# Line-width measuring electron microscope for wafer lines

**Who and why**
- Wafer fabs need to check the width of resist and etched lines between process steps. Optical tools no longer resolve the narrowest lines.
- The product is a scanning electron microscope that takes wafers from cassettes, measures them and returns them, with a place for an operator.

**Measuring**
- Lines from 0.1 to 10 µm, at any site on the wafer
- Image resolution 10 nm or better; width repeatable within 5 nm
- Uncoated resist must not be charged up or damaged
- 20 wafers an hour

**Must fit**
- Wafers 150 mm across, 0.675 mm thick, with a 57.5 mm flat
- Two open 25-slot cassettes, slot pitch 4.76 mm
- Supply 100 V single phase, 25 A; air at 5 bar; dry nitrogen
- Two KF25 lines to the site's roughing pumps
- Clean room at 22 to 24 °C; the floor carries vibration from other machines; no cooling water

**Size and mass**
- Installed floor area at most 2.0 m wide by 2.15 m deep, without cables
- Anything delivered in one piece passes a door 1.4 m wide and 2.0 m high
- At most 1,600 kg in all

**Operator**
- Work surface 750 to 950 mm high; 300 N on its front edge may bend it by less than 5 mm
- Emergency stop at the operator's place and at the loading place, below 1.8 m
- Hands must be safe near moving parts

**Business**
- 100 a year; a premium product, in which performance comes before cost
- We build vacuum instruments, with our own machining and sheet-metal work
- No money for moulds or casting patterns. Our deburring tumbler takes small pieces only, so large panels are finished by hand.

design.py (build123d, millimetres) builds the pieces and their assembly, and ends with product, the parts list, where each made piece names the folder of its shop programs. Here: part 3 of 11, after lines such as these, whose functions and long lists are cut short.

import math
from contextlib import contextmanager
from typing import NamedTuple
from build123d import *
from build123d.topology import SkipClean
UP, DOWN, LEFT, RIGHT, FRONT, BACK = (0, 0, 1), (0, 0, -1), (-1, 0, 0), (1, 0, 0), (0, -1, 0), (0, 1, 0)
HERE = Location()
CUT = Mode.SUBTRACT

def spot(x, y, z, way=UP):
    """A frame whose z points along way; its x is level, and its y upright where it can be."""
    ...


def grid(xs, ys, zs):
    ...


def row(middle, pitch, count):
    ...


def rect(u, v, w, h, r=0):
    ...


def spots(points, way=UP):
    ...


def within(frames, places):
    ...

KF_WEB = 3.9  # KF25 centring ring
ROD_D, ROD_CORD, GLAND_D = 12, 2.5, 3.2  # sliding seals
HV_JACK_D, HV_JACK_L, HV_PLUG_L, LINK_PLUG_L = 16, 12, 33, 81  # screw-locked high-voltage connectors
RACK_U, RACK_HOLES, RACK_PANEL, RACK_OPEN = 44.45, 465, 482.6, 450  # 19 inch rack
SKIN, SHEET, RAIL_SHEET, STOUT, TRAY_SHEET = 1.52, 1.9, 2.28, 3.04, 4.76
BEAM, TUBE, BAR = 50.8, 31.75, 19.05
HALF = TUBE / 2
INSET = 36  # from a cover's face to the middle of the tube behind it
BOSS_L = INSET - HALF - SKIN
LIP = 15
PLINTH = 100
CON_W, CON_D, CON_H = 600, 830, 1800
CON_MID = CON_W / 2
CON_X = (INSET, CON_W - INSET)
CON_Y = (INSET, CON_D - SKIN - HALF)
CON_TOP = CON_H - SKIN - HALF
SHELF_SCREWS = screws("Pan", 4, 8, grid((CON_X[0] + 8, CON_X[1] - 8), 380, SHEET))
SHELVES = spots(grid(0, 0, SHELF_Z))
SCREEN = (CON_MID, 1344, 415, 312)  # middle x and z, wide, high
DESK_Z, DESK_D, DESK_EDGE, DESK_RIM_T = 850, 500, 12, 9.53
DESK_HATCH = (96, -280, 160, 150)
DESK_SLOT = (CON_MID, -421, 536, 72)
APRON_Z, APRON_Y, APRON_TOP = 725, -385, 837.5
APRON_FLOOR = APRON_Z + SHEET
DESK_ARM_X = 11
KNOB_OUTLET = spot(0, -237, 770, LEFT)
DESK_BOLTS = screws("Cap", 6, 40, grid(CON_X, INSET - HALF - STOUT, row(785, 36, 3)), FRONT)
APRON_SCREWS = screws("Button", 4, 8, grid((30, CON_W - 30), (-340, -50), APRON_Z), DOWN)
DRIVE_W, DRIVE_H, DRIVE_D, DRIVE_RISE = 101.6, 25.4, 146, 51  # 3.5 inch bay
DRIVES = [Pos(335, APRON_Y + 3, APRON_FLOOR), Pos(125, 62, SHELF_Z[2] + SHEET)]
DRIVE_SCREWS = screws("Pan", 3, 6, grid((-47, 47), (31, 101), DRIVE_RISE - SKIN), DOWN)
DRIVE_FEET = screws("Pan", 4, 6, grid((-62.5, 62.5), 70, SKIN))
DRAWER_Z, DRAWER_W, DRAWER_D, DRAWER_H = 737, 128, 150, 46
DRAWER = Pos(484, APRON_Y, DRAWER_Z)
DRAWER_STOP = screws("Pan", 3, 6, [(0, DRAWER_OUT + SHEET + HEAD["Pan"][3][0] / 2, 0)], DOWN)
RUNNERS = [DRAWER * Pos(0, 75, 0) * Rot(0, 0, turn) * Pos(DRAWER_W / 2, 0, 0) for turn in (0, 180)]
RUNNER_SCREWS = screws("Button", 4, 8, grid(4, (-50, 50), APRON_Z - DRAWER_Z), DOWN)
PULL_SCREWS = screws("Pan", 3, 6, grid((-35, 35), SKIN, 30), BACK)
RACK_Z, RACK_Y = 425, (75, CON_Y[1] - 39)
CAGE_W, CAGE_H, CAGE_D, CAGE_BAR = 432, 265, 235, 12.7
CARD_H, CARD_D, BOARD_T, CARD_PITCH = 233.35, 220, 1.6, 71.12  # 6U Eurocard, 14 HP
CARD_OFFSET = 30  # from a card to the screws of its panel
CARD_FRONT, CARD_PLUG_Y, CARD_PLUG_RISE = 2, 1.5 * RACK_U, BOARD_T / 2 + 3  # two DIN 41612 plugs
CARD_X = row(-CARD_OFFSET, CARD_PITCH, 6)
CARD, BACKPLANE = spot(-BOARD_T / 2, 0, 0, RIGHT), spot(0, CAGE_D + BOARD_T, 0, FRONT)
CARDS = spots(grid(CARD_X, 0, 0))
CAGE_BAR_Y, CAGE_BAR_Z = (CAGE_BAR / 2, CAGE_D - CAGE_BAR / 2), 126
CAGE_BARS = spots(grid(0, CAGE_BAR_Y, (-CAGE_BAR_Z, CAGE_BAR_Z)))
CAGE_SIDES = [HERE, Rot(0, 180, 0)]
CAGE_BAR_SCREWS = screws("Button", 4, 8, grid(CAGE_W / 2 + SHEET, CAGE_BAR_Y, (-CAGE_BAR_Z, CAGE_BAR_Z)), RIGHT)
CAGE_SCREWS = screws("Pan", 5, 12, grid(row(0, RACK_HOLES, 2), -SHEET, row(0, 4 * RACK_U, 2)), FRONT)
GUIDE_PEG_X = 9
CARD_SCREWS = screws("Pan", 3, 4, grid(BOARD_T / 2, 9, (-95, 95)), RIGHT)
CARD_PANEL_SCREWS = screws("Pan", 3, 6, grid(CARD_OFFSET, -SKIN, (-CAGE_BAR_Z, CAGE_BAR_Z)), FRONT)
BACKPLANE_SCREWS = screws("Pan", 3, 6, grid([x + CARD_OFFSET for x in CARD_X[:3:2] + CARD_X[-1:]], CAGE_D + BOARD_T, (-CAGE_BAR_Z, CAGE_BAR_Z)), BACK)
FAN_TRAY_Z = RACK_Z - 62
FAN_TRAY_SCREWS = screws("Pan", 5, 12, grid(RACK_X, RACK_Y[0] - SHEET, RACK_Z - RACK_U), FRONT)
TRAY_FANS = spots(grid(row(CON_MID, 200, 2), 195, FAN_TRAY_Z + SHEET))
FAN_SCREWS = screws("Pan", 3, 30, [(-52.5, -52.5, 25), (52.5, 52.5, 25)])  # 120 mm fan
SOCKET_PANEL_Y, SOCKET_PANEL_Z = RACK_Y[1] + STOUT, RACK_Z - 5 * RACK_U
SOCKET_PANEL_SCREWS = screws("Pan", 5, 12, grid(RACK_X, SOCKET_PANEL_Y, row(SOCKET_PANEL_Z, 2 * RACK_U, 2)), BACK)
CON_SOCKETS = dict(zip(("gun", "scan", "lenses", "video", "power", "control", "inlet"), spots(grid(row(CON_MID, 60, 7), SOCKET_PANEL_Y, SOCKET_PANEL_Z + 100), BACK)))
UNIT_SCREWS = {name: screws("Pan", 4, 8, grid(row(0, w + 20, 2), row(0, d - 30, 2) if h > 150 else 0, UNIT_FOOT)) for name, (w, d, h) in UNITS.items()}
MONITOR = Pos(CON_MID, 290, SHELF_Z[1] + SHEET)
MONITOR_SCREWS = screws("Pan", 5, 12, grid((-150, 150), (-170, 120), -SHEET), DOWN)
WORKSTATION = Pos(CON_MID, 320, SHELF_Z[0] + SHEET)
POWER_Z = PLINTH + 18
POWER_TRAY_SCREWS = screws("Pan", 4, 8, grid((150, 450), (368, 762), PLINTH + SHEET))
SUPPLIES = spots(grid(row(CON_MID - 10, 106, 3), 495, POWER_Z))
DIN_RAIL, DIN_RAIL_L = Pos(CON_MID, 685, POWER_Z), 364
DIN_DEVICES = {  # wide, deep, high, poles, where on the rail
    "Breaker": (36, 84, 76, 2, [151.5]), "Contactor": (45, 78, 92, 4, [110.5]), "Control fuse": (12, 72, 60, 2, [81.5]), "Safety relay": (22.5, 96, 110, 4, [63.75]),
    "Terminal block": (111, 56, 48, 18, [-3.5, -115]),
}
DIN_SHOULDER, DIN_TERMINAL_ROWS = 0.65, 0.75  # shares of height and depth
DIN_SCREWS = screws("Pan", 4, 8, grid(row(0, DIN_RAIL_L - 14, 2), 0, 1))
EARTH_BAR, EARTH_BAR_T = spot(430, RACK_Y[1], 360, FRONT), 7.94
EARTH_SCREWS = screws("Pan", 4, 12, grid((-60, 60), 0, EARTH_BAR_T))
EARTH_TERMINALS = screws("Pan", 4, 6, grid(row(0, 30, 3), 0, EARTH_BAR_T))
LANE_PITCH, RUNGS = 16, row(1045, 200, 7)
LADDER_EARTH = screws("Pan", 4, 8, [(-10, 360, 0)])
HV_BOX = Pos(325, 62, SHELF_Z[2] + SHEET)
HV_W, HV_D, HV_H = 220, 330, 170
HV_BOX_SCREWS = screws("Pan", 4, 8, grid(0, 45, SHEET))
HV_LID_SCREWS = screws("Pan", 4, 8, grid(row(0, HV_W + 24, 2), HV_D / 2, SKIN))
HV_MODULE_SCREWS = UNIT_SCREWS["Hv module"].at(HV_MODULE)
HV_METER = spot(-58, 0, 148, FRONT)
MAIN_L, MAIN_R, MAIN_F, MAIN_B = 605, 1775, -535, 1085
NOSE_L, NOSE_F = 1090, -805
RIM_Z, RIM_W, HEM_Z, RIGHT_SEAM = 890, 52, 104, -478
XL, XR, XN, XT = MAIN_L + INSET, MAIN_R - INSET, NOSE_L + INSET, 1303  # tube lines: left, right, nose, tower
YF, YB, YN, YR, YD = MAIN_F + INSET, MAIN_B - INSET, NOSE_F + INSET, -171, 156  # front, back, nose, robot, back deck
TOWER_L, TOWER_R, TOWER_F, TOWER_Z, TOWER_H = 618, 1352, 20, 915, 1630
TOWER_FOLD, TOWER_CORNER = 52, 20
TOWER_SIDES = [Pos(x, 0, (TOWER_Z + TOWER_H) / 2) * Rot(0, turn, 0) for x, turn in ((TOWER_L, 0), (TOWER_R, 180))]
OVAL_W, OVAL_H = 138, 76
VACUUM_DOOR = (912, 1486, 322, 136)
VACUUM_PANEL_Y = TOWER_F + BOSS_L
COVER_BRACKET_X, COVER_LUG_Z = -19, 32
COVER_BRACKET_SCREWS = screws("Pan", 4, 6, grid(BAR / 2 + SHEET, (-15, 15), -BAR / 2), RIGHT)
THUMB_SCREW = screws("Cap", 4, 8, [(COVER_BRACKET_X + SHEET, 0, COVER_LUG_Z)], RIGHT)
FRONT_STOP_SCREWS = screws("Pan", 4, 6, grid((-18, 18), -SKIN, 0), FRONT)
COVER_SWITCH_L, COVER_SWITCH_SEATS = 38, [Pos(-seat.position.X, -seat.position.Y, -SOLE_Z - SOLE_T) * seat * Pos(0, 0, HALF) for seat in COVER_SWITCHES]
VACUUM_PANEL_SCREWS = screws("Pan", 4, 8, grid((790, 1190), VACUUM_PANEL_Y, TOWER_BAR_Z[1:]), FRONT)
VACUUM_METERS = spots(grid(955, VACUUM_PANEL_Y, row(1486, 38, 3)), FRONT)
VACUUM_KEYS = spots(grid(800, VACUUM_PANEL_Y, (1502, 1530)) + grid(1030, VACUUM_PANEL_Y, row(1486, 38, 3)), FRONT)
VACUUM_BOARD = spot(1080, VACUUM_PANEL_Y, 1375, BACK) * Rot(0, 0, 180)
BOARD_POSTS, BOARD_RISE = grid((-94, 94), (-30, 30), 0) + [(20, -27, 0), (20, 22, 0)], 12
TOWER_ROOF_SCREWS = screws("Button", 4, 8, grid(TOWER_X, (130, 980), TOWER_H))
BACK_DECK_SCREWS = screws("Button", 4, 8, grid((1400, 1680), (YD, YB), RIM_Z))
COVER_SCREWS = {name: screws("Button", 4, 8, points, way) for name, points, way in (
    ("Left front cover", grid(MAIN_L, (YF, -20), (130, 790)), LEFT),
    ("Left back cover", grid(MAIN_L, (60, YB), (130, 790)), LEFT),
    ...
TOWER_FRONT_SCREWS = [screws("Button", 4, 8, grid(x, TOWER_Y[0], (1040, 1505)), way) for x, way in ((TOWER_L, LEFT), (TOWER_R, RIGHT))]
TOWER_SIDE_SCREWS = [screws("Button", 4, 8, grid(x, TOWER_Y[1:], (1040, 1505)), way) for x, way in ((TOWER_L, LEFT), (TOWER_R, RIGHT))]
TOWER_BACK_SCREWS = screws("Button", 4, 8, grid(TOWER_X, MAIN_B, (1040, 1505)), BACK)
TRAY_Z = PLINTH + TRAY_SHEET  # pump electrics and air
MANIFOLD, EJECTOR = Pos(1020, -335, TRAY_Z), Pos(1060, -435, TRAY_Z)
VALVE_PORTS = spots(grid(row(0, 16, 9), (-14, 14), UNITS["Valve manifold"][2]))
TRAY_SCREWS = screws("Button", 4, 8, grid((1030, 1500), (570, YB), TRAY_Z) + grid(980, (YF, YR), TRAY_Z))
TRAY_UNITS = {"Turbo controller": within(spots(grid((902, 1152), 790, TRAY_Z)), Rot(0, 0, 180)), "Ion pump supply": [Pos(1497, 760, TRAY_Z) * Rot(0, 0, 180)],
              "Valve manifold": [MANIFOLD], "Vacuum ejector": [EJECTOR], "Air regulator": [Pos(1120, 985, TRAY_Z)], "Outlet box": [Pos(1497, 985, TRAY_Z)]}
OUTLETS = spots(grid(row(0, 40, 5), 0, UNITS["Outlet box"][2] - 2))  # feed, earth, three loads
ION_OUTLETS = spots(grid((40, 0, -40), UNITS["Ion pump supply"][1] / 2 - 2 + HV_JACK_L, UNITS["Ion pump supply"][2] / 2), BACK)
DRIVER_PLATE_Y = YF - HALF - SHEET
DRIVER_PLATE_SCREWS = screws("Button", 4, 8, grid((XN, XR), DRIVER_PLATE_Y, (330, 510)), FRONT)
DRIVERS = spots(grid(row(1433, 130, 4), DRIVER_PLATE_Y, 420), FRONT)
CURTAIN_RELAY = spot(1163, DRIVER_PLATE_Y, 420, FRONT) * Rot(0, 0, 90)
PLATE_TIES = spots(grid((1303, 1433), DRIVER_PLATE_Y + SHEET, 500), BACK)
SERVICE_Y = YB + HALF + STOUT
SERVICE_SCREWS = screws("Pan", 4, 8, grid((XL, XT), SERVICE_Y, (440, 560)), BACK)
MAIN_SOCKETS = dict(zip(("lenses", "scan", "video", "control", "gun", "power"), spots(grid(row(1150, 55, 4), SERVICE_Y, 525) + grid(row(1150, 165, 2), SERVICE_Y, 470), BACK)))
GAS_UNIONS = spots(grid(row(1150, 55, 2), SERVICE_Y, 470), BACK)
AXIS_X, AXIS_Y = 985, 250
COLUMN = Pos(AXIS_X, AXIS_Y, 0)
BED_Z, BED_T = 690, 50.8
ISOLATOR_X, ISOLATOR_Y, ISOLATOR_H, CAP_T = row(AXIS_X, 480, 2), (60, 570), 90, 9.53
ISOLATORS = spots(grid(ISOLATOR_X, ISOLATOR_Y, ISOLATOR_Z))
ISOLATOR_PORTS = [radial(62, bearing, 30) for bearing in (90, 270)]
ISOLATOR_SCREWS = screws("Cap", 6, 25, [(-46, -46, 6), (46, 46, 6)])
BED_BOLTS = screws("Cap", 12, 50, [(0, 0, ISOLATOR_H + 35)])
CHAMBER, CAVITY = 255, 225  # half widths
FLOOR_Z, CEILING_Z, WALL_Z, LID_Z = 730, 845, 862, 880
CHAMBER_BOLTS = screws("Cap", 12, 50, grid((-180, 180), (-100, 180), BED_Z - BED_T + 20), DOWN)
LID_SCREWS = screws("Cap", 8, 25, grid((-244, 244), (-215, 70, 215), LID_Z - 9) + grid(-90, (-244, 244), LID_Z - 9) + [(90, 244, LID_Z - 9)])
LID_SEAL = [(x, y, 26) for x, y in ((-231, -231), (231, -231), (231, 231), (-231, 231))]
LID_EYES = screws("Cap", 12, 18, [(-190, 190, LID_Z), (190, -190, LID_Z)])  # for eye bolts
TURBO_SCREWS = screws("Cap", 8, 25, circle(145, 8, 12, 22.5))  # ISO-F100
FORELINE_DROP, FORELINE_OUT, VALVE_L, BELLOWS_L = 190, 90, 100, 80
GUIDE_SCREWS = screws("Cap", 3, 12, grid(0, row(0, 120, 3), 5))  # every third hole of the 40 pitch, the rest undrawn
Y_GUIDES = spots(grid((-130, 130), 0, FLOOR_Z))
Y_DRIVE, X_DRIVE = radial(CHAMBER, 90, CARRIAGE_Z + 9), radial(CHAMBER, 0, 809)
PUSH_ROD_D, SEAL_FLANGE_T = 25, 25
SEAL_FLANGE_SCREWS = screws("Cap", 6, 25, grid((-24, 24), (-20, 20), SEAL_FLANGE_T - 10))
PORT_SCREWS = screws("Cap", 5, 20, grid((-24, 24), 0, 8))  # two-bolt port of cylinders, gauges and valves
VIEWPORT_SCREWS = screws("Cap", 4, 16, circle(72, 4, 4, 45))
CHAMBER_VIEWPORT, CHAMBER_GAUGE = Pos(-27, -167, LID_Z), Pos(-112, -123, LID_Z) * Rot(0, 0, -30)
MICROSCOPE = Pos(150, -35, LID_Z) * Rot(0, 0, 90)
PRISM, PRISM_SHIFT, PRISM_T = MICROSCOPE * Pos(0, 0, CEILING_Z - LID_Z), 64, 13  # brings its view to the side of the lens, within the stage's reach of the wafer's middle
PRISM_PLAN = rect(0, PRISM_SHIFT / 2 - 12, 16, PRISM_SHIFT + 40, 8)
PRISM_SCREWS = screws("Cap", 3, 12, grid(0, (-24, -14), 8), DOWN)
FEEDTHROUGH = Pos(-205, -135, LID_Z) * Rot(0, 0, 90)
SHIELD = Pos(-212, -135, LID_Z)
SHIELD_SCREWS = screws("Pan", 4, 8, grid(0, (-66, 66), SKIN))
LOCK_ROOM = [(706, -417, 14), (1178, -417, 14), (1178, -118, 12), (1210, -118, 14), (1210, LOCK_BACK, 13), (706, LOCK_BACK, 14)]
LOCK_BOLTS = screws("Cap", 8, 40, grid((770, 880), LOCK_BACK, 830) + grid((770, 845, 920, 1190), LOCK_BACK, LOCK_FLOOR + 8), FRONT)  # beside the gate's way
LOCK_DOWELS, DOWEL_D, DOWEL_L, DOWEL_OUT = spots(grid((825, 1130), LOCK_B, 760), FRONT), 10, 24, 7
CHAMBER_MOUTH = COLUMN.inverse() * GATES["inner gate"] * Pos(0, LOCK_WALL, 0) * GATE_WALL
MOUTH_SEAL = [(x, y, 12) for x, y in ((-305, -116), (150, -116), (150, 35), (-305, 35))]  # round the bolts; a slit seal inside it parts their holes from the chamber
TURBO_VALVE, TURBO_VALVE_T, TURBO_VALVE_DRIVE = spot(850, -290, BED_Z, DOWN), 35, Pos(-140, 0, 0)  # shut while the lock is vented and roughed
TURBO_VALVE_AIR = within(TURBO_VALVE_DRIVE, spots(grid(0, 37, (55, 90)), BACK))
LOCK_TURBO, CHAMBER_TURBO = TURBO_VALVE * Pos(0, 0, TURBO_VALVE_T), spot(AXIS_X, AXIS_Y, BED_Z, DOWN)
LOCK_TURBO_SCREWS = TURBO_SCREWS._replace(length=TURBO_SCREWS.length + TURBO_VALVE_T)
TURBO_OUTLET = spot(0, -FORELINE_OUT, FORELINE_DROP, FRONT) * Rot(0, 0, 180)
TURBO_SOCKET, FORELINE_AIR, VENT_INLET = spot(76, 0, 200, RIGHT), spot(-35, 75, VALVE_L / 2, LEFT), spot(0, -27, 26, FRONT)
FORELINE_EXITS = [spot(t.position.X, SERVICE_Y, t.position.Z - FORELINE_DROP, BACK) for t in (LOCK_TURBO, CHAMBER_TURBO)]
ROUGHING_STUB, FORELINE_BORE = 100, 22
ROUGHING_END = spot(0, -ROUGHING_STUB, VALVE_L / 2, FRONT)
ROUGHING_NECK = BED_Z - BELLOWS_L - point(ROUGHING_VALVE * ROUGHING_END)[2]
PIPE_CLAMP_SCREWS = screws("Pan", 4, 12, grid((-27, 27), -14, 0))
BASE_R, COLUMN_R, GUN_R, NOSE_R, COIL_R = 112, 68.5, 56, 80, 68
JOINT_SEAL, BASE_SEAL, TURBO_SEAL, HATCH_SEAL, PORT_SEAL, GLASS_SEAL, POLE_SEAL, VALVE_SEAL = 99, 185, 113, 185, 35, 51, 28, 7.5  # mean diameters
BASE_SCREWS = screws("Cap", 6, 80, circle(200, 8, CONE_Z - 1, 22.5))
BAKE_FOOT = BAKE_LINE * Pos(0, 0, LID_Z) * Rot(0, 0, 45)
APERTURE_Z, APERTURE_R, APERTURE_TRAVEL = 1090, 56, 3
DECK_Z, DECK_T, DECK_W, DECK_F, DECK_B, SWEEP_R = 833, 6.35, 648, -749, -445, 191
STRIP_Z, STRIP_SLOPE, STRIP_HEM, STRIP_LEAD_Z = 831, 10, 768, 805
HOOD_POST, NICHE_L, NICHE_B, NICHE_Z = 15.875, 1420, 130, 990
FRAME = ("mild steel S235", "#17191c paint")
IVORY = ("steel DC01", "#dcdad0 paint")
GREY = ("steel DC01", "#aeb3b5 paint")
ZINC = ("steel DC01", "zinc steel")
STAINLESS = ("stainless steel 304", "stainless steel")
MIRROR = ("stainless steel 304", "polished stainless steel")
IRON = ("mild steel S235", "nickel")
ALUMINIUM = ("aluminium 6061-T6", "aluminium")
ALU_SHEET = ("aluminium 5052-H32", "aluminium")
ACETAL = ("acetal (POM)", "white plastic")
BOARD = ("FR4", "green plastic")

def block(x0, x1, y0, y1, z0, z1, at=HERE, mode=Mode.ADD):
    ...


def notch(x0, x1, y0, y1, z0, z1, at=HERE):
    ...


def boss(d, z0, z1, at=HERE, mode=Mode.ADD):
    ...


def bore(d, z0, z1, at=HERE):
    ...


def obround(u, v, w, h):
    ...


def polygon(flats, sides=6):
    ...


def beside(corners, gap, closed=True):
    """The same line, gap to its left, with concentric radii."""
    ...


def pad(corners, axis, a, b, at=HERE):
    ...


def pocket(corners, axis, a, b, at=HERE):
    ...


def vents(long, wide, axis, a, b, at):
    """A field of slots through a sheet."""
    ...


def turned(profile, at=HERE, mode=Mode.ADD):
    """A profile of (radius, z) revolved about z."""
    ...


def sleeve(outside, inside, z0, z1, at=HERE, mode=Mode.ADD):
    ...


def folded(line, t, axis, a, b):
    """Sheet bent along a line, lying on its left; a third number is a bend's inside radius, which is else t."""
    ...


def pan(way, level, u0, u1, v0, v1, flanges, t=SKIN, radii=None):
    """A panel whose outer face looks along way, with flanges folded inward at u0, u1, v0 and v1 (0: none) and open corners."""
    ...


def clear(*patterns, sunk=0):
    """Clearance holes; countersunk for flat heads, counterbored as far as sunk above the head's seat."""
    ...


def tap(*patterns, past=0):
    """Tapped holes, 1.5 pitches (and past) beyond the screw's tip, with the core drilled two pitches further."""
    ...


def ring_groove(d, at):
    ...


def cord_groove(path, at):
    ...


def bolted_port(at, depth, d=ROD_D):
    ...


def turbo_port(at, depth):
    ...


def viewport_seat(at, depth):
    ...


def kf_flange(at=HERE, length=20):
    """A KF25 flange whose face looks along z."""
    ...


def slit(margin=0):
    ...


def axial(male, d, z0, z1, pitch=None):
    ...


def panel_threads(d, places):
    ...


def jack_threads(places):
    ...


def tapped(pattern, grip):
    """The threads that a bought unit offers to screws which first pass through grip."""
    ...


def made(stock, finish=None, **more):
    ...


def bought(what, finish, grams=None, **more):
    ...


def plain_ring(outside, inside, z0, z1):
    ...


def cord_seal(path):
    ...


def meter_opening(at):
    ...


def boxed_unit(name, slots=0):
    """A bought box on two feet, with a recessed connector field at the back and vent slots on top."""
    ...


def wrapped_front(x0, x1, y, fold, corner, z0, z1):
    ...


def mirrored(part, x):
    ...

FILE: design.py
# ---------------------------------------------------------------- desk


@made(STAINLESS)
def make_desk_top():
    with BuildPart() as p:
        pan(UP, DESK_Z, 0, CON_W, -DESK_D, BOSS_L, (DESK_EDGE, DESK_EDGE, DESK_EDGE, 0), radii=(SKIN, SKIN, 4, 0))
        pocket(rect(*DESK_HATCH, 2), "Z", DESK_Z - SKIN, DESK_Z)
        pocket(rect(*DESK_SLOT, 3), "Z", DESK_Z - SKIN, DESK_Z)
    return p.part


@made(STAINLESS)
def make_desk_rim():  # stiffens the strip before the long opening
    x, y, w, d = DESK_SLOT
    with BuildPart() as p:
        block(4, CON_W - 4, 6 - DESK_D, APRON_Y + 26, DESK_Z - SKIN - DESK_RIM_T, DESK_Z - SKIN)
        pocket(rect(x, y + 30, w + 4, d + 64, 5), "Z", APRON_Z, DESK_Z)
    return p.part


@made(STAINLESS)
def make_left_desk_arm():
    with BuildPart() as p:
        pan(LEFT, DESK_ARM_X, APRON_Y + 5, INSET - HALF, APRON_FLOOR, DESK_Z - SKIN, (0, 40, 30, 0), STOUT)
        notch(0, 20, APRON_Y, APRON_Y + 26, DESK_Z - SKIN - DESK_RIM_T, DESK_Z)
        bore(20, -DESK_ARM_X - STOUT, 0, KNOB_OUTLET)
        clear(DESK_BOLTS)
        tap(APRON_SCREWS)
    return p.part


@made(STAINLESS)
def make_right_desk_arm():
    return mirrored(make_left_desk_arm(), CON_MID)


@bought("open grommet for a 20 hole in 3 mm sheet, bore 14", "black rubber", 3, material="rubber EPDM")
def make_grommet():
    with BuildPart() as p:
        sleeve(24, 14, -STOUT - 2, 2)
        sleeve(24, 20, -STOUT, 0, mode=CUT)
    return p.part


@made(IVORY)
def make_desk_apron():
    high = APRON_TOP - APRON_Z
    with BuildPart() as p:
        pan(DOWN, APRON_Z, 0, CON_W, APRON_Y, -0.5, (high, high, high, 0), SHEET)
        pocket(rect(0, DRIVE_RISE + DRIVE_H / 2, DRIVE_W + 3, DRIVE_H + 3, 1), "Y", -4, 0, DRIVES[0])
        pocket(rect(0, 34, DRAWER_W + 2, 70, 1), "Y", 0, SHEET, DRAWER)
        pocket(obround(0, 22, 10, 66), "Z", -SHEET, 0, KNOB_OUTLET)
        clear(APRON_SCREWS, RUNNER_SCREWS.at(RUNNERS))
        tap(DRIVE_FEET.at(DRIVES[0]))
    return p.part


@made(ZINC, "#17191c paint")
def make_drawer_tray():
    with BuildPart() as p:
        pan(DOWN, 0, -DRAWER_W / 2, DRAWER_W / 2, 0, DRAWER_D, (DRAWER_H, DRAWER_H, DRAWER_H - 4, DRAWER_H - 4))
        tap(DRAWER_STOP)
        clear(PULL_SCREWS)
    return p.part


@made(IVORY)
def make_drawer_front():
    with BuildPart() as p:
        pad(rect(0, 36, DRAWER_W + 14, 84, 2), "Y", -SKIN, 0)
        pocket(rect(0, 56, 116, 20, 2), "Y", -SKIN, 0)  # the mouse's cable leaves here
        clear(PULL_SCREWS)
    return p.part


@made(ALUMINIUM, IVORY[1])
def make_drawer_pull():
    with BuildPart() as p:
        pad([(-SKIN, 26), (-SKIN, 35), (-15, 35, 2), (-15, 21), (-12, 21), (-12, 26)], "X", -45, 45)
        tap(PULL_SCREWS)
    return p.part


@made(ACETAL)
def make_drawer_runner():
    with BuildPart() as p:
        block(-6, 10, -70, 70, APRON_FLOOR - DRAWER_Z, DRAWER_H + 6)
        notch(-6, 0.2, -70, 70, -0.1, DRAWER_H + 0.2)
        notch(-6, -2.8, -70, 70, DRAWER_H, DRAWER_H + 6)
        tap(RUNNER_SCREWS)
    return p.part


# ---------------------------------------------------------------- display unit: inside


@made(ZINC)
def make_drive_bracket():
    w = DRIVE_W / 2 + 4
    with BuildPart() as p:
        folded([(-w - 15, 0), (-w + SKIN, 0), (-w + SKIN, DRIVE_RISE - SKIN), (w - SKIN, DRIVE_RISE - SKIN), (w - SKIN, 0), (w + 15, 0)], SKIN, "Y", 20, 120)
        clear(DRIVE_SCREWS, DRIVE_FEET)
    return p.part


def disk_drive(slot_high):
    with BuildPart() as p:
        block(-DRIVE_W / 2, DRIVE_W / 2, 0, DRIVE_D, DRIVE_RISE, DRIVE_RISE + DRIVE_H)
        pocket(rect(0, DRIVE_RISE + 16, 92, slot_high), "Y", 0, 12)
        block(26, 40, -2, 0, DRIVE_RISE + 4, DRIVE_RISE + 9)
        tap(DRIVE_SCREWS)
    return p.part


@bought("floppy disk drive 3.5 inch, 5 V 2 W", "#26282a plastic", 420, threads=tapped(DRIVE_SCREWS, SKIN))
def make_floppy_drive():
    return disk_drive(4)


@bought("magneto-optical drive 3.5 inch, SCSI, 5 V 6 W", "#26282a plastic", 600, threads=tapped(DRIVE_SCREWS, SKIN))
def make_optical_drive():
    return disk_drive(7)


@made(ZINC)
def make_shelf():
    """One hole pattern serves all three levels."""
    with BuildPart() as p:
        block(CON_X[0] - 10, CON_X[1] + 10, 64, 696, 0, SHEET)
        pan(UP, SHEET, CON_X[0] + HALF + 3, CON_X[1] - HALF - 3, 58, 702, (0, 0, LIP, LIP), SHEET)
        clear(SHELF_SCREWS, MONITOR_SCREWS.at(MONITOR).seen_from(SHELVES[1]))
        tap(UNIT_SCREWS["Workstation"].at(WORKSTATION).seen_from(SHELVES[0]))
        tap(*[pattern.at(HV_BOX).seen_from(SHELVES[2]) for pattern in (HV_BOX_SCREWS, HV_MODULE_SCREWS, HV_LID_SCREWS)])
        tap(DRIVE_FEET.at(DRIVES[1]).seen_from(SHELVES[2]))
    return p.part


@bought("colour picture-tube monitor 20 inch, chassis type, 100 V 150 W", "#2a2c2e plastic", 30000, threads=tapped(MONITOR_SCREWS, SHEET))
def make_monitor():
    face = 16 - MONITOR.position.Y
    with BuildPart() as p:
        for y, w, h in ((face + 150, 476, 400), (220, 330, 290)):
            with BuildSketch(Plane.XZ.offset(-y)):
                with Locations((0, h / 2)):
                    RectangleRounded(w, h, 12)
        loft()
        pad(rect(0, 200, 476, 400, 12), "Y", face, face + 150)
        pocket(rect(0, SCREEN[1] - MONITOR.position.Z, 390, 292, 14), "Y", face, face + 4)
        tap(MONITOR_SCREWS)
    return p.part


@bought("graphics workstation with hard disk, 100 V 250 W", "#c9c5b8 paint", 17000)
def make_workstation():
    return boxed_unit("Workstation", 8)


@bought("isolating transformer 100 V to 100 V, 1.5 kVA, enclosed", "dark grey paint", 21000)
def make_transformer():
    return boxed_unit("Transformer", 8)


@bought("enclosed DC supply, 100 V in, current limited, set to 15 V 8 A or 24 V 12 A", "aluminium", 1500)
def make_dc_supply():
    return boxed_unit("Dc supply", 12)


@bought("mains filter 250 V 30 A", "nickel", 450)
def make_mains_filter():
    return boxed_unit("Mains filter")


@bought("electron gun HV module: beam 1.3 kV, extractor 5 kV, suppressor 300 V, heater 3 A, potted lead with interlock loop; 24 V 40 W", "aluminium", 4500)
def make_hv_module():
    return boxed_unit("Hv module")


@made(GREY)
def make_hv_chassis():
    with BuildPart() as p:
        pan(DOWN, 0, -HV_W / 2, HV_W / 2, 0, HV_D, (0, 0, HV_H - 2, 30), SHEET)
        meter_opening(HV_METER)
        clear(HV_BOX_SCREWS, HV_MODULE_SCREWS)
    return p.part


@made(ZINC)
def make_hv_lid():
    w = HV_W / 2 + 0.5
    with BuildPart() as p:
        folded([(-w - 19, 0), (-w, 0), (-w, HV_H), (w, HV_H), (w, 0), (w + 19, 0)], SKIN, "Y", 0, HV_D)
        clear(HV_LID_SCREWS)
        vents(140, 4, "Z", HV_H, HV_H + SKIN, spots(grid(0, row(HV_D / 2, 16, 10), 0)))
    return p.part


@made(ZINC, FRAME[1])
def make_rack_rail():
    face, reach = RACK_Y[0] - CON_Y[0], CON_MID - CON_X[0] - HALF
    with BuildPart() as p:
        folded([(reach - RACK_OPEN / 2, face + RAIL_SHEET), (0, face + RAIL_SHEET), (0, -12)], RAIL_SHEET, "Z", -295, 295)
        bore(5, -RAIL_SHEET, 0, spots(grid(reach - RACK_HOLES / 2, face, row(0, RACK_U, 13)), FRONT))  # M5
    return p.part


@made(ALU_SHEET)
def make_cage_side():
    with BuildPart() as p:
        folded([(CAGE_W / 2, CAGE_D + 2), (CAGE_W / 2, -SHEET), (RACK_PANEL / 2, -SHEET)], SHEET, "Z", -CAGE_H / 2, CAGE_H / 2)
        clear(CAGE_BAR_SCREWS, CAGE_SCREWS)
    return p.part


@made(ALUMINIUM)
def make_cage_bar():
    half = CAGE_BAR / 2
    with BuildPart() as p:
        block(-CAGE_W / 2, CAGE_W / 2, -half, half, -half, half)
        bore(3, -half, half, within(CARDS, Pos(GUIDE_PEG_X, 0, 0)))
        bore(3, -half, half, within(CARDS, spot(CARD_OFFSET, 0, 0, FRONT)))  # M3
        tap(CAGE_BAR_SCREWS.at(CAGE_SIDES).seen_from(CAGE_BARS[0]))
    return p.part


@bought("card guide for 220 mm Eurocards", "#b23a2e plastic", 8)
def make_card_guide():
    floor = CAGE_BAR_Z - CAGE_BAR / 2 - CARD_H / 2
    with BuildPart() as p:
        block(-4, 4, 2 - CAGE_D / 2, CAGE_D / 2 - 2, 0, floor + 2)
        notch(-1, 1, -CAGE_D / 2, CAGE_D / 2, floor - 0.1, floor + 2)
        feet = spots(grid(GUIDE_PEG_X, [y - CAGE_D / 2 for y in CAGE_BAR_Y], 0))
        block(4 - GUIDE_PEG_X, 4, -4, 4, 0, floor, feet)
        boss(3.04, -5, 0, feet)
    return p.part


@made(ALU_SHEET)
def make_card_panel():
    edge = -BOARD_T / 2 - SKIN
    with BuildPart() as p:
        folded([(edge, 15), (edge, -SKIN), (20, -SKIN)], SKIN, "Z", -105, 105)
        block(edge + 4, edge + CARD_PITCH - 1.2, -SKIN, 0, -131, 131)
        clear(CARD_PANEL_SCREWS)
        tap(CARD_SCREWS)
    return p.part


def plug_holes(xs, pitch):
    bore(2.85, 0, BOARD_T, spots(grid(xs, row(-CARD_PLUG_Y, pitch, 2) + row(CARD_PLUG_Y, pitch, 2), 0)))  # DIN 41612


def eurocard():
    with BuildPart() as p:
        block(CARD_FRONT, CARD_FRONT + CARD_D, -CARD_H / 2, CARD_H / 2, 0, BOARD_T)
        bore(3.2, -BOARD_T, 0, CARD_SCREWS.seen_from(CARD).places)
        plug_holes(CARD_FRONT + CARD_D - 2.76, 88.9)
    return p.part


@made(BOARD)
def make_scan_board():
    return eurocard()


@made(BOARD)
def make_lens_board():
    return eurocard()


@made(BOARD)
def make_image_board():
    return eurocard()


@made(BOARD)
def make_backplane():
    with BuildPart() as p:
        pad(rect(0, 0, CAGE_W - 2, CAGE_H - 1), "Z", 0, BOARD_T)
        bore(3.2, -BOARD_T, 0, BACKPLANE_SCREWS.seen_from(BACKPLANE).places)
        plug_holes([x + CARD_PLUG_RISE - 0.3 for x in CARD_X], 90)
    return p.part


@made(ZINC)
def make_fan_tray():
    with BuildPart() as p:
        pan(DOWN, FAN_TRAY_Z, CON_MID - 220, CON_MID + 220, RACK_Y[0] - SHEET, 275, (20, 20, 40, 20), SHEET)
        pad(rect(CON_MID, FAN_TRAY_Z + 24, RACK_PANEL, 32), "Y", RACK_Y[0] - SHEET, RACK_Y[0])
        bore(114, -SHEET, 0, TRAY_FANS)
        clear(FAN_TRAY_SCREWS)
        tap(FAN_SCREWS.at(TRAY_FANS))
    return p.part

@bought("fan 120 x 25, 24 V 4 W", "black plastic", 170)
def make_fan():
    with BuildPart() as p:
        pad(rect(0, 0, 120, 120, 6), "Z", 0, 25)
        bore(115, 0, 25)
        boss(44, 0, 23)
        block(-59, 59, -2, 2, 0, 3, [Rot(0, 0, 45), Rot(0, 0, 135)])
        block(18, 54, -12, 12, -0.6, 0.6, [Rot(0, 0, 360 * k / 7) * Pos(0, 0, 14) * Rot(35, 0, 0) for k in range(7)])
        clear(FAN_SCREWS)
    return p.part


@made(ZINC, threads=panel_threads(22, CON_SOCKETS.values()))
def make_socket_panel():
    with BuildPart() as p:
        pad(rect(CON_MID, SOCKET_PANEL_Z + RACK_U, RACK_PANEL, 6 * RACK_U - 1, 3), "Y", RACK_Y[1], SOCKET_PANEL_Y)
        bore(22, -STOUT, 0, list(CON_SOCKETS.values()))
        clear(SOCKET_PANEL_SCREWS)
        tap(EARTH_SCREWS.at(EARTH_BAR))
    return p.part


@made(ZINC, FRAME[1])
def make_cable_ladder():
    with BuildPart() as p:
        block(-30, 30, PLINTH, CON_TOP, -STOUT, 0)
        vents(4, 10, "Z", -STOUT, 0, spots(grid(row(0, LANE_PITCH, 3), RUNGS, 0)))
        tap(LADDER_EARTH)
    return p.part


@made(ZINC)
def make_power_tray():
    under = POWER_Z - SHEET
    with BuildPart() as p:
        folded([(360, PLINTH), (382, PLINTH), (382, under), (748, under), (748, PLINTH), (770, PLINTH)], SHEET, "X", 115, 485)
        clear(POWER_TRAY_SCREWS)
        tap(UNIT_SCREWS["Dc supply"].at(SUPPLIES), DIN_SCREWS.at(DIN_RAIL))
    return p.part


@bought(f"DIN rail 35 x 7.5, {DIN_RAIL_L} long", "zinc steel", 125, material="steel")
def make_din_rail():
    line = [(-17.5, 6.5), (-13.5, 6.5), (-13.5, 0), (13.5, 0), (13.5, 6.5), (17.5, 6.5)]
    with BuildPart() as p:
        pad(line + beside(line, 1, closed=False)[::-1], "X", -DIN_RAIL_L / 2, DIN_RAIL_L / 2)
        clear(DIN_SCREWS)
    return p.part


def rail_device(name):
    """A stepped housing that clips over the 35 mm rail, with a terminal at each end of each pole."""
    wide, deep, high, poles, _ = DIN_DEVICES[name]
    shoulder = DIN_SHOULDER * high
    with BuildPart() as p:
        block(-wide / 2, wide / 2, -deep / 2, deep / 2, 4, shoulder)
        block(-wide / 2, wide / 2, -deep / 4, deep / 4, shoulder, high)
        notch(-wide / 2, wide / 2, -17.5, 17.5, 6.5, 7.5)
        notch(-wide / 2, wide / 2, -17, 17, 4, 6.5)
        bore(4.5, shoulder - 5, shoulder, spots(grid(row(0, wide / poles, poles), row(0, DIN_TERMINAL_ROWS * deep, 2), 0)))
    return p.part


@bought("circuit breaker, 2 poles, 25 A, with rail clip", "light grey plastic", 240)
def make_breaker():
    return rail_device("Breaker")


@bought("contactor, 2 poles, 32 A, coil 24 V, with rail clip", "dark grey plastic", 380)
def make_contactor():
    return rail_device("Contactor")


@bought("fuse terminals, 2 poles, 2 A, 6 mm2, with rail clip", "light grey plastic", 40)
def make_control_fuse():
    return rail_device("Control fuse")


@bought("emergency-off relay with fuse and its own 24 V supply, 100 V 5 W, with rail clip", "#d9b310 plastic", 220)
def make_safety_relay():
    return rail_device("Safety relay")


@bought("distribution terminal block, 6 bridged groups of line, return and earth, 6 mm2, each outlet fused, with rail clip", "light grey plastic", 260)
def make_terminal_block():
    return rail_device("Terminal block")


@made(("copper ETP", "tin"))
def make_earth_bar():
    with BuildPart() as p:
        block(-70, 70, -6.35, 6.35, 0, EARTH_BAR_T)
        clear(EARTH_SCREWS)
        tap(EARTH_TERMINALS, past=2)
    return p.part


# ---------------------------------------------------------------- main unit: covers and tower


def main_cover(name, *panel):
    with BuildPart() as p:
        pan(*panel)
        clear(COVER_SCREWS[name])
    return p.part


@made(IVORY)
def make_left_front_cover():
    return main_cover("Left front cover", LEFT, MAIN_L, MAIN_F, TOWER_F - 1, HEM_Z, RIM_Z, (RIM_W, LIP, LIP, RIM_W))


@made(IVORY)
def make_left_back_cover():
    return main_cover("Left back cover", LEFT, MAIN_L, TOWER_F + 1, MAIN_B, HEM_Z, RIM_Z, [LIP] * 4)


@made(IVORY)
def make_front_cover():
    return main_cover("Front cover", FRONT, MAIN_F, MAIN_L + RIM_W + 1, NOSE_L - 1, HEM_Z, RIM_Z, (LIP, RIM_W, LIP, RIM_W))


@made(IVORY)
def make_nose_side_cover():
    return main_cover("Nose side cover", LEFT, NOSE_L, NOSE_F + 1, MAIN_F - 1, HEM_Z, DECK_Z - 3, (0, 0, LIP, 0))


@made(IVORY)
def make_nose_front_cover():
    return main_cover("Nose front cover", FRONT, NOSE_F, NOSE_L + 2, MAIN_R - RIM_W - 1, HEM_Z + 4, STRIP_HEM - 2, [LIP] * 4)


@made(IVORY)
def make_right_front_cover():
    return main_cover("Right front cover", RIGHT, MAIN_R, NOSE_F, RIGHT_SEAM - 1, HEM_Z, RIM_Z, (RIM_W, LIP, LIP, RIM_W))


@made(IVORY)
def make_right_back_cover():
    return main_cover("Right back cover", RIGHT, MAIN_R, RIGHT_SEAM + 1, MAIN_B, HEM_Z, RIM_Z, (LIP, LIP, LIP, RIM_W))


@made(IVORY)
def make_back_cover():
    with BuildPart() as p:
        pan(BACK, MAIN_B, MAIN_L + LIP + 1, MAIN_R - LIP - 1, HEM_Z, RIM_Z - 2, [LIP] * 4)
        pocket(rect(1035, 500, 470, 120, 8), "Y", MAIN_B - SKIN, MAIN_B)
        clear(COVER_SCREWS["Back cover"])
        vents(90, 5, "Y", MAIN_B - SKIN, MAIN_B, spots(grid(row(970, 110, 5) + row(1520, 110, 3), 0, row(230, 14, 6))))
    return p.part


@made(IVORY)
def make_back_deck():
    with BuildPart() as p:
        folded([(TOWER_R + 1, TOWER_Z), (TOWER_R + 1, RIM_Z - SKIN), (MAIN_R - RIM_W - 1, RIM_Z - SKIN)], SKIN, "Y", NICHE_B + 3, MAIN_B)
        clear(BACK_DECK_SCREWS)
    return p.part


@made(MIRROR)
def make_tower_front():
    with BuildPart() as p:
        wrapped_front(TOWER_L, TOWER_R, TOWER_F, TOWER_FOLD, TOWER_CORNER, TOWER_Z, TOWER_H)
        pocket(obround(AXIS_X, APERTURE_Z, OVAL_W, OVAL_H), "Y", TOWER_F, TOWER_F + SKIN)
        pocket(rect(*VACUUM_DOOR, 1), "Y", TOWER_F, TOWER_F + SKIN)
        clear(*TOWER_FRONT_SCREWS)
    return p.part


@made(MIRROR)
def make_tower_side():
    with BuildPart() as p:
        pan(LEFT, 0, TOWER_F + TOWER_FOLD + 1, MAIN_B, (TOWER_Z - TOWER_H) / 2, (TOWER_H - TOWER_Z) / 2, [LIP] * 4)
        clear(TOWER_SIDE_SCREWS[0].seen_from(TOWER_SIDES[0]))
    return p.part


@made(STAINLESS, "#dcdad0 paint")
def make_cover_lug():
    sole, crown = SKIN - INSET + SHEET, COVER_BRACKET_X
    with BuildPart() as p:
        folded([(sole, -32), (sole, -19), (crown, -19), (crown, 19), (sole, 19), (sole, 32)], SHEET, "Z", COVER_LUG_Z - 17, COVER_LUG_Z + 17)
        tap(THUMB_SCREW)
    return p.part


@made(ZINC, "#17191c paint")
def make_cover_bracket():
    with BuildPart() as p:
        folded([(COVER_BRACKET_X, 56), (COVER_BRACKET_X, SHEET), (BAR / 2, SHEET), (BAR / 2, 2 - BAR)], SHEET, "Y", -25, 25)
        clear(COVER_BRACKET_SCREWS, THUMB_SCREW)
    return p.part


@bought("cover interlock switch M12 x 1, plunger that is pulled out for service and resets itself, with leads, 24 V 1 A", "nickel", 25, threads=axial(True, 12, 0, -8, 1))
def make_cover_switch():  # drawn with its plunger pressed
    with BuildPart() as p:
        boss(10, -COVER_SWITCH_L, 12)
        boss(12, -8, 0)
        pad(polygon(17), "Z", 0, 5)
        boss(6, 12, BOSS_L)
    return p.part


@bought("knurled thumb screw M4 x 8", "stainless steel", 12, threads=axial(True, THUMB_SCREW.d, 0, -THUMB_SCREW.length))
def make_thumb_screw():
    with BuildPart() as p:
        turned([(0, -THUMB_SCREW.length), (THUMB_SCREW.d / 2, -THUMB_SCREW.length), (THUMB_SCREW.d / 2, 0), (6.5, 0), (6.5, 12, 1), (0, 12)])
    return p.part


@made(ZINC)
def make_front_stop():  # the tower's front leans on it; its two angles are one piece
    with BuildPart() as p:
        folded([(0, -8), (0, 23), (-BOSS_L, 23), (-BOSS_L, 10)], SKIN, "X", -24, 24)
        bore(4, -SKIN, 0, spot(0, -BOSS_L, 14.5, FRONT))
        clear(FRONT_STOP_SCREWS)
    return p.part


@made(IVORY)
def make_tower_back():
    with BuildPart() as p:
        pan(BACK, MAIN_B, TOWER_L + LIP + 1, TOWER_R - LIP - 1, RIM_Z + 6, TOWER_H - 2, [LIP] * 4)
        clear(TOWER_BACK_SCREWS)
        vents(60, 6, "Y", MAIN_B - SKIN, MAIN_B, spots(grid(row(775, 70, 2) + row(1195, 70, 2), 0, row(1260, 16, 30))))
    return p.part


@made(STAINLESS)
def make_tower_roof():
    gap, step = SKIN + 0.5, TOWER_F + TOWER_FOLD
    left, right = TOWER_L + LIP + 1, TOWER_R - LIP - 1
    with BuildPart() as p:
        pad([(TOWER_L + gap, TOWER_F + gap, TOWER_CORNER - gap), (TOWER_R - gap, TOWER_F + gap, TOWER_CORNER - gap), (TOWER_R - gap, step), (right, step),
             (right, MAIN_B), (left, MAIN_B), (left, step), (TOWER_L + gap, step)], "Z", TOWER_H - SKIN, TOWER_H)
        clear(TOWER_ROOF_SCREWS)
    return p.part


@made(GREY, "#6b6f6e paint")
def make_vacuum_panel():
    with BuildPart() as p:
        pan(FRONT, VACUUM_PANEL_Y, 750, 1220, 1283, 1585, (0, 0, 72, 0))
        meter_opening(VACUUM_METERS)
        bore(16.2, -SKIN, 0, VACUUM_KEYS)
        bore(4.2, 0, SKIN, within(VACUUM_BOARD, spots(BOARD_POSTS)))
        clear(VACUUM_PANEL_SCREWS)
    return p.part


@bought(f"STANDOFF M3x{BOARD_RISE}", "zinc steel")
def make_standoff():
    return plain_ring(4.2, 3, 0, BOARD_RISE)


@made(BOARD)
def make_vacuum_board():  # pump and valve sequence
    with BuildPart() as p:
        pad(rect(0, 0, 200, 96, 2), "Z", 0, BOARD_T)
        bore(3.2, 0, BOARD_T, spots(BOARD_POSTS))
    return p.part


# ---------------------------------------------------------------- main unit: electrics and air


def floor_tray(x0, x1):
    with BuildPart() as p:
        block(x0, x1, 550, 1062, PLINTH, TRAY_Z)
        pocket(rect(ISOLATOR_X[1], 550, 130, 100, 5), "Z", PLINTH, TRAY_Z)
        clear(TRAY_SCREWS)
        tap(*[UNIT_SCREWS[name].at(places) for name, places in TRAY_UNITS.items()])
    return p.part


@made(ZINC)
def make_pump_tray():
    return floor_tray(775, 1280)


@made(ZINC)
def make_supply_tray():
    return floor_tray(1325, 1670)


@made(ZINC)
def make_valve_tray():
    with BuildPart() as p:
        pad([(920, YF - 20), (1030, YF - 20), (1030, YF + 30, 5), (1120, YF + 30), (1120, YR + 20), (920, YR + 20)], "Z", PLINTH, TRAY_Z)
        clear(TRAY_SCREWS)
        tap(UNIT_SCREWS["Valve manifold"].at(MANIFOLD), UNIT_SCREWS["Vacuum ejector"].at(EJECTOR))
    return p.part


@bought("turbo pump controller, 100 V 350 W", "light grey paint", 7000)
def make_turbo_controller():
    return boxed_unit("Turbo controller", 10)


@bought("ion pump supply, 3 channels 5 kV that trip when a plug is drawn, two timed bake-out outlets, 100 V 100 W", "light grey paint", 14000, threads=jack_threads(ION_OUTLETS))
def make_ion_pump_supply():
    with BuildPart() as p:
        add(boxed_unit("Ion pump supply", 10))
        boss(HV_JACK_D, -HV_JACK_L, 0, ION_OUTLETS)
    return p.part


@bought("distribution box with three fused C13 outlets and an earth terminal, 100 V 15 A", "dark grey paint", 600)
def make_outlet_box():
    with BuildPart() as p:
        add(boxed_unit("Outlet box"))
        pocket(rect(0, 0, 30, 30, 2), "Z", 0, 2, OUTLETS)
    return p.part


@bought("solenoid valve manifold, nine 5/2 valves, five of them with blocking valves that a tenth holds open, 24 V 1 W each", "aluminium", 1100)
def make_valve_manifold():
    with BuildPart() as p:
        add(boxed_unit("Valve manifold"))
        sleeve(10, 4, 0, 8, VALVE_PORTS)
    return p.part


@bought("filter regulator with pressure switch, 5 bar", "dark grey paint", 450)
def make_air_regulator():
    return boxed_unit("Air regulator")


@bought("two-axis motor driver with position control and safe torque off, 24 V 2 x 5 A", "#30343a paint", 850)
def make_motor_driver():
    return boxed_unit("Motor driver", 7)


@bought("two-channel safety relay for light curtains, three outputs, 24 V 2 W", "#d9b310 plastic", 200)
def make_curtain_relay():
    return boxed_unit("Curtain relay")


@bought("vacuum ejector with latching valve, check valve and vacuum switch, 24 V 2 W", "black plastic", 120)
def make_vacuum_ejector():
    return boxed_unit("Vacuum ejector")


@made(ZINC)
def make_driver_plate():
    with BuildPart() as p:
        pan(BACK, DRIVER_PLATE_Y + SHEET, XN - 12, XR + 12, 305, 535, (0, 0, LIP, LIP), SHEET)
        pocket(obround(0, 0, 3, 8), "Z", -SHEET, 0, within(PLATE_TIES, spots(grid((-6, 6), 0, 0))))
        clear(DRIVER_PLATE_SCREWS)
        tap(UNIT_SCREWS["Motor driver"].at(DRIVERS), UNIT_SCREWS["Curtain relay"].at(CURTAIN_RELAY))
    return p.part


@made(ZINC, threads=panel_threads(22, MAIN_SOCKETS.values()) + panel_threads(16, GAS_UNIONS))
def make_service_panel():
    with BuildPart() as p:
        block(XL - 12, XT + 12, SERVICE_Y - STOUT, SERVICE_Y, 425, 575)
        bore(42, -STOUT, 0, FORELINE_EXITS)
        bore(22, -STOUT, 0, list(MAIN_SOCKETS.values()))
        bore(16, -STOUT, 0, GAS_UNIONS)
        clear(SERVICE_SCREWS, PIPE_CLAMP_SCREWS.at(FORELINE_EXITS))
    return p.part


# ---------------------------------------------------------------- chamber and pumps


@bought("self-levelling air isolator, 300 kg at 5 bar", "dark grey paint", 3200, material="steel", threads=tapped(BED_BOLTS, 35))
def make_air_isolator():
    with BuildPart() as p:
        pad(rect(0, 0, 110, 110, 8), "Z", 0, 6)
        turned([(0, 6), (52, 6), (52, 72, 4), (42, 72), (42, 80), (46, 80), (46, ISOLATOR_H), (0, ISOLATOR_H)])
        boss(10, -14, 0, ISOLATOR_PORTS)
        clear(ISOLATOR_SCREWS)
        tap(BED_BOLTS)
    return p.part


@made(FRAME)
def make_load_plate():
    with BuildPart() as p:
        pad([(-295, -CHAMBER, 10), (295, -CHAMBER, 10), (295, 380, 10), (-295, 380, 10)], "Z", BED_Z - BED_T, BED_Z)
        bore(200, BED_Z - BED_T, BED_Z)
        bore(16, BED_Z - BED_T, BED_Z, spots(grid((-275, 275), (-110, 240), 0)))  # M16 for eye bolts
        clear(BED_BOLTS.at(ISOLATORS).seen_from(COLUMN), CHAMBER_BOLTS, sunk=20)
    return p.part


@made(IRON)
def make_chamber():
    with BuildPart() as p:
        block(-CHAMBER, CHAMBER, -CHAMBER, CHAMBER, BED_Z, WALL_Z)
        pocket(rect(0, 0, 2 * CAVITY, 2 * CAVITY, 20), "Z", FLOOR_Z, WALL_Z)
        cord_groove(LID_SEAL, Pos(0, 0, WALL_Z))
        pocket(slit(), "Z", CAVITY - CHAMBER, 0, CHAMBER_MOUTH)
        cord_groove(MOUTH_SEAL, CHAMBER_MOUTH)
        cord_groove(slit(5), CHAMBER_MOUTH)
        bore(PUSH_ROD_D + 1, CAVITY - CHAMBER, 0, [X_DRIVE, Y_DRIVE])
        ring_groove(PORT_SEAL, [X_DRIVE, Y_DRIVE])
        turbo_port(COLUMN.inverse() * CHAMBER_TURBO, FLOOR_Z - BED_Z)
        bore(DOWEL_D, DOWEL_OUT - DOWEL_L, 0, within(COLUMN.inverse(), LOCK_DOWELS))
        tap(CHAMBER_BOLTS, LID_SCREWS, GUIDE_SCREWS.at(Y_GUIDES), SEAL_FLANGE_SCREWS.at([X_DRIVE, Y_DRIVE]), LOCK_BOLTS.seen_from(COLUMN))
    return p.part


@made(IRON)
def make_chamber_lid():
    thick = LID_Z - CEILING_Z
    with BuildPart() as p:
        block(-CHAMBER, CHAMBER, -CHAMBER, CHAMBER, WALL_Z, LID_Z)
        pad(rect(0, 0, 2 * CAVITY - 1, 2 * CAVITY - 1, 20), "Z", CEILING_Z, WALL_Z)
        bore(2 * NOSE_R + 0.1, CEILING_Z, LID_Z)
        ring_groove(BASE_SEAL, Pos(0, 0, LID_Z))
        viewport_seat(CHAMBER_VIEWPORT, thick)
        bolted_port([CHAMBER_GAUGE, MICROSCOPE, FEEDTHROUGH, BAKE_FOOT], thick)
        pocket(beside(PRISM_PLAN, -0.1), "Z", 0, PRISM_T, PRISM)
        clear(LID_SCREWS, sunk=9)
        tap(BASE_SCREWS, PRISM_SCREWS.at(PRISM), SHIELD_SCREWS.at(SHIELD), LID_EYES)
    return p.part


SEAL = dict(finish="black rubber", material="rubber FKM")


@bought("O-ring FKM 575 x 3", grams=24, **SEAL)
def make_chamber_seal():
    return cord_seal(LID_SEAL)


@bought("O-ring FKM 570 x 3", grams=23, **SEAL)
def make_lock_seal():
    return cord_seal(beside(LOCK_ROOM, -5))


@bought("O-ring FKM 375 x 3", grams=15, **SEAL)
def make_mouth_seal():
    return cord_seal(MOUTH_SEAL)


@bought("O-ring FKM 183 x 3", grams=8, **SEAL)
def make_slit_seal():
    return cord_seal(slit(5))


@bought("sight glass 60 x 6, borosilicate", "clear", 38, material="glass")
def make_sight_glass():
    with BuildPart() as p:
        boss(60, -6, 0)
    return p.part


@made(STAINLESS)
def make_viewport_ring():
    with BuildPart() as p:
        turned([(25, 0.2), (30.5, 0.2), (30.5, 0), (42, 0), (42, 4), (27, 4), (25, 2)])
        clear(VIEWPORT_SCREWS)
    return p.part


def port_flange():
    """The two-bolt flange and spigot by which a unit sits in a bolted port."""
    boss(60, 0, 8)
    boss(ROD_D, -10, 0)
    clear(PORT_SCREWS)


@bought("wide-range vacuum gauge, 1000 to 1e-8 mbar, 24 V 2 W", "stainless steel", 420)
def make_vacuum_gauge():
    with BuildPart() as p:
        port_flange()
        turned([(0, 8), (11, 8), (11, 28), (17, 28), (17, 62, 2), (0, 62)])
        bore(8, -10, 25)
    return p.part


@bought("nitrogen vent valve with diffuser, normally shut, 24 V 3 W", "stainless steel", 380)
def make_vent_valve():
    with BuildPart() as p:
        port_flange()
        pad(rect(0, 0, 30, 30, 3), "Z", 8, 40)
        boss(26, 40, 75)
        boss(11, -12, 0, VENT_INLET)
        bore(6, -10, 25)
    return p.part


@bought("vacuum feedthrough with a Pirani switch, shuts under 0.1 mbar, 24 V 1 W", "stainless steel", 190)
def make_feedthrough():
    with BuildPart() as p:
        port_flange()
        boss(24, 8, 30)
    return p.part


@made(MIRROR)
def make_feedthrough_shield():
    with BuildPart() as p:
        folded([(-74, 0), (-55, 0), (-55, 58), (55, 58), (55, 0), (74, 0)], SKIN, "X", -28, 28)
        pocket(obround(-8, 28, 12, 30), "Y", -60, 60)
        clear(SHIELD_SCREWS)
    return p.part


@bought("optical alignment microscope with camera and laser height sensor, 15 V 3 W", "#8f8a62 paint", 1400)
def make_optical_microscope():
    with BuildPart() as p:
        port_flange()
        boss(30, 8, 62)
        block(-55, 55, -20, 20, 62, 110)
    return p.part


@bought("rhomboid prism with relay lens in a stainless cell, offset 64, for vacuum", "stainless steel", 95)
def make_relay_prism():
    with BuildPart() as p:
        pad(PRISM_PLAN, "Z", 0, PRISM_T)
        bore(11, PRISM_T - 1, PRISM_T)
        bore(11, 0, 1, Pos(0, PRISM_SHIFT, 0))
        clear(PRISM_SCREWS, sunk=8)
    return p.part


@bought("turbomolecular pump 300 l/s, magnetic bearings, ISO-F100 inlet, KF25 outlet", "aluminium", 13000)
def make_turbo_pump():
    with BuildPart() as p:
        turned([(50, 0), (82.5, 0), (82.5, 12), (60, 12), (60, 120), (64, 124), (64, 222), (56, 230), (0, 230), (0, 25), (50, 25)])
        sleeve(130, 118, 0, 4, spots(grid(0, 0, row(146, 9, 4))), CUT)
        kf_flange(TURBO_OUTLET, 32)
        boss(26, -16, 0, TURBO_SOCKET)
        clear(TURBO_SCREWS)
    return p.part


@bought("KF25 centring ring with FKM O-ring", "stainless steel", 9)
def make_centring_ring():
    with BuildPart() as p:
        sleeve(26, 23, -2, KF_WEB + 2)
        sleeve(38, 23, 0, KF_WEB)
    return p.part


@bought("KF25 hinged clamp with wing nut", "aluminium", 30)
def make_clamp_half():  # hinge pin and wing nut are left off
    flank = 3 + 4.5 * math.tan(math.radians(15))
    root = 3 - 2 * math.tan(math.radians(15))
    with BuildPart() as p:
        turned([(15.5, -6), (27, -6), (27, KF_WEB + 6), (15.5, KF_WEB + 6), (15.5, KF_WEB + flank), (22, KF_WEB + root), (22, -root), (15.5, -flank)])
        block(-9, 9, 24, 40, -4, KF_WEB + 4, [HERE, Rot(0, 0, 180)])
        notch(-30, 0, -42, 42, -7, KF_WEB + 7)
    return p.part


def line_valve():
    block(-22, 22, -22, 30, 25, VALVE_L - 25)
    boss(46, 30, 90, spot(0, 0, VALVE_L / 2, BACK))
    boss(9, -14, 0, FORELINE_AIR)
    kf_flange([spot(0, 0, 0, DOWN), Pos(0, 0, VALVE_L)], 25)
    bore(FORELINE_BORE, 0, VALVE_L)


@bought("in-line foreline valve KF25, air to open, spring to shut", "aluminium", 750)
def make_foreline_valve():
    with BuildPart() as p:
        line_valve()
    return p.part


@bought("backing and roughing changeover valve KF25 with a weld end, air to rough, spring to back", "stainless steel", 1300, material="stainless steel 304")
def make_roughing_valve():  # joins the foreline either to the turbo pump or to the lock
    with BuildPart() as p:
        line_valve()
        boss(28, 21 - ROUGHING_STUB, 0, ROUGHING_END)
        bore(FORELINE_BORE - 1, -ROUGHING_STUB, 0, ROUGHING_END)
    return p.part


@made(STAINLESS)
def make_roughing_flange():
    r = FORELINE_BORE / 2
    with BuildPart() as p:
        turned([(r, 0), (30, 0), (30, 8), (14, 8), (14, ROUGHING_NECK), (r, ROUGHING_NECK)])
        ring_groove(PORT_SEAL, spot(0, 0, 0, DOWN))
        clear(PORT_SCREWS)
    return p.part


@bought("insertable pendulum gate valve for ISO-F100, air driven both ways, tight to 1 bar", "aluminium", 3600)
def make_turbo_valve():  # drawn open
    with BuildPart() as p:
        boss(165, 0, TURBO_VALVE_T)
        pad(rect(-90, 0, 180, 124, 20), "Z", 0, TURBO_VALVE_T)
        boss(50, TURBO_VALVE_T, 105, TURBO_VALVE_DRIVE)
        boss(9, -14, 0, TURBO_VALVE_AIR)
        bore(100, 0, TURBO_VALVE_T)
        ring_groove(TURBO_SEAL, Pos(0, 0, TURBO_VALVE_T))
        clear(LOCK_TURBO_SCREWS.at(Pos(0, 0, TURBO_VALVE_T)))
    return p.part


@made(STAINLESS)
def make_foreline_flange():
    with BuildPart() as p:
        kf_flange()
    return p.part
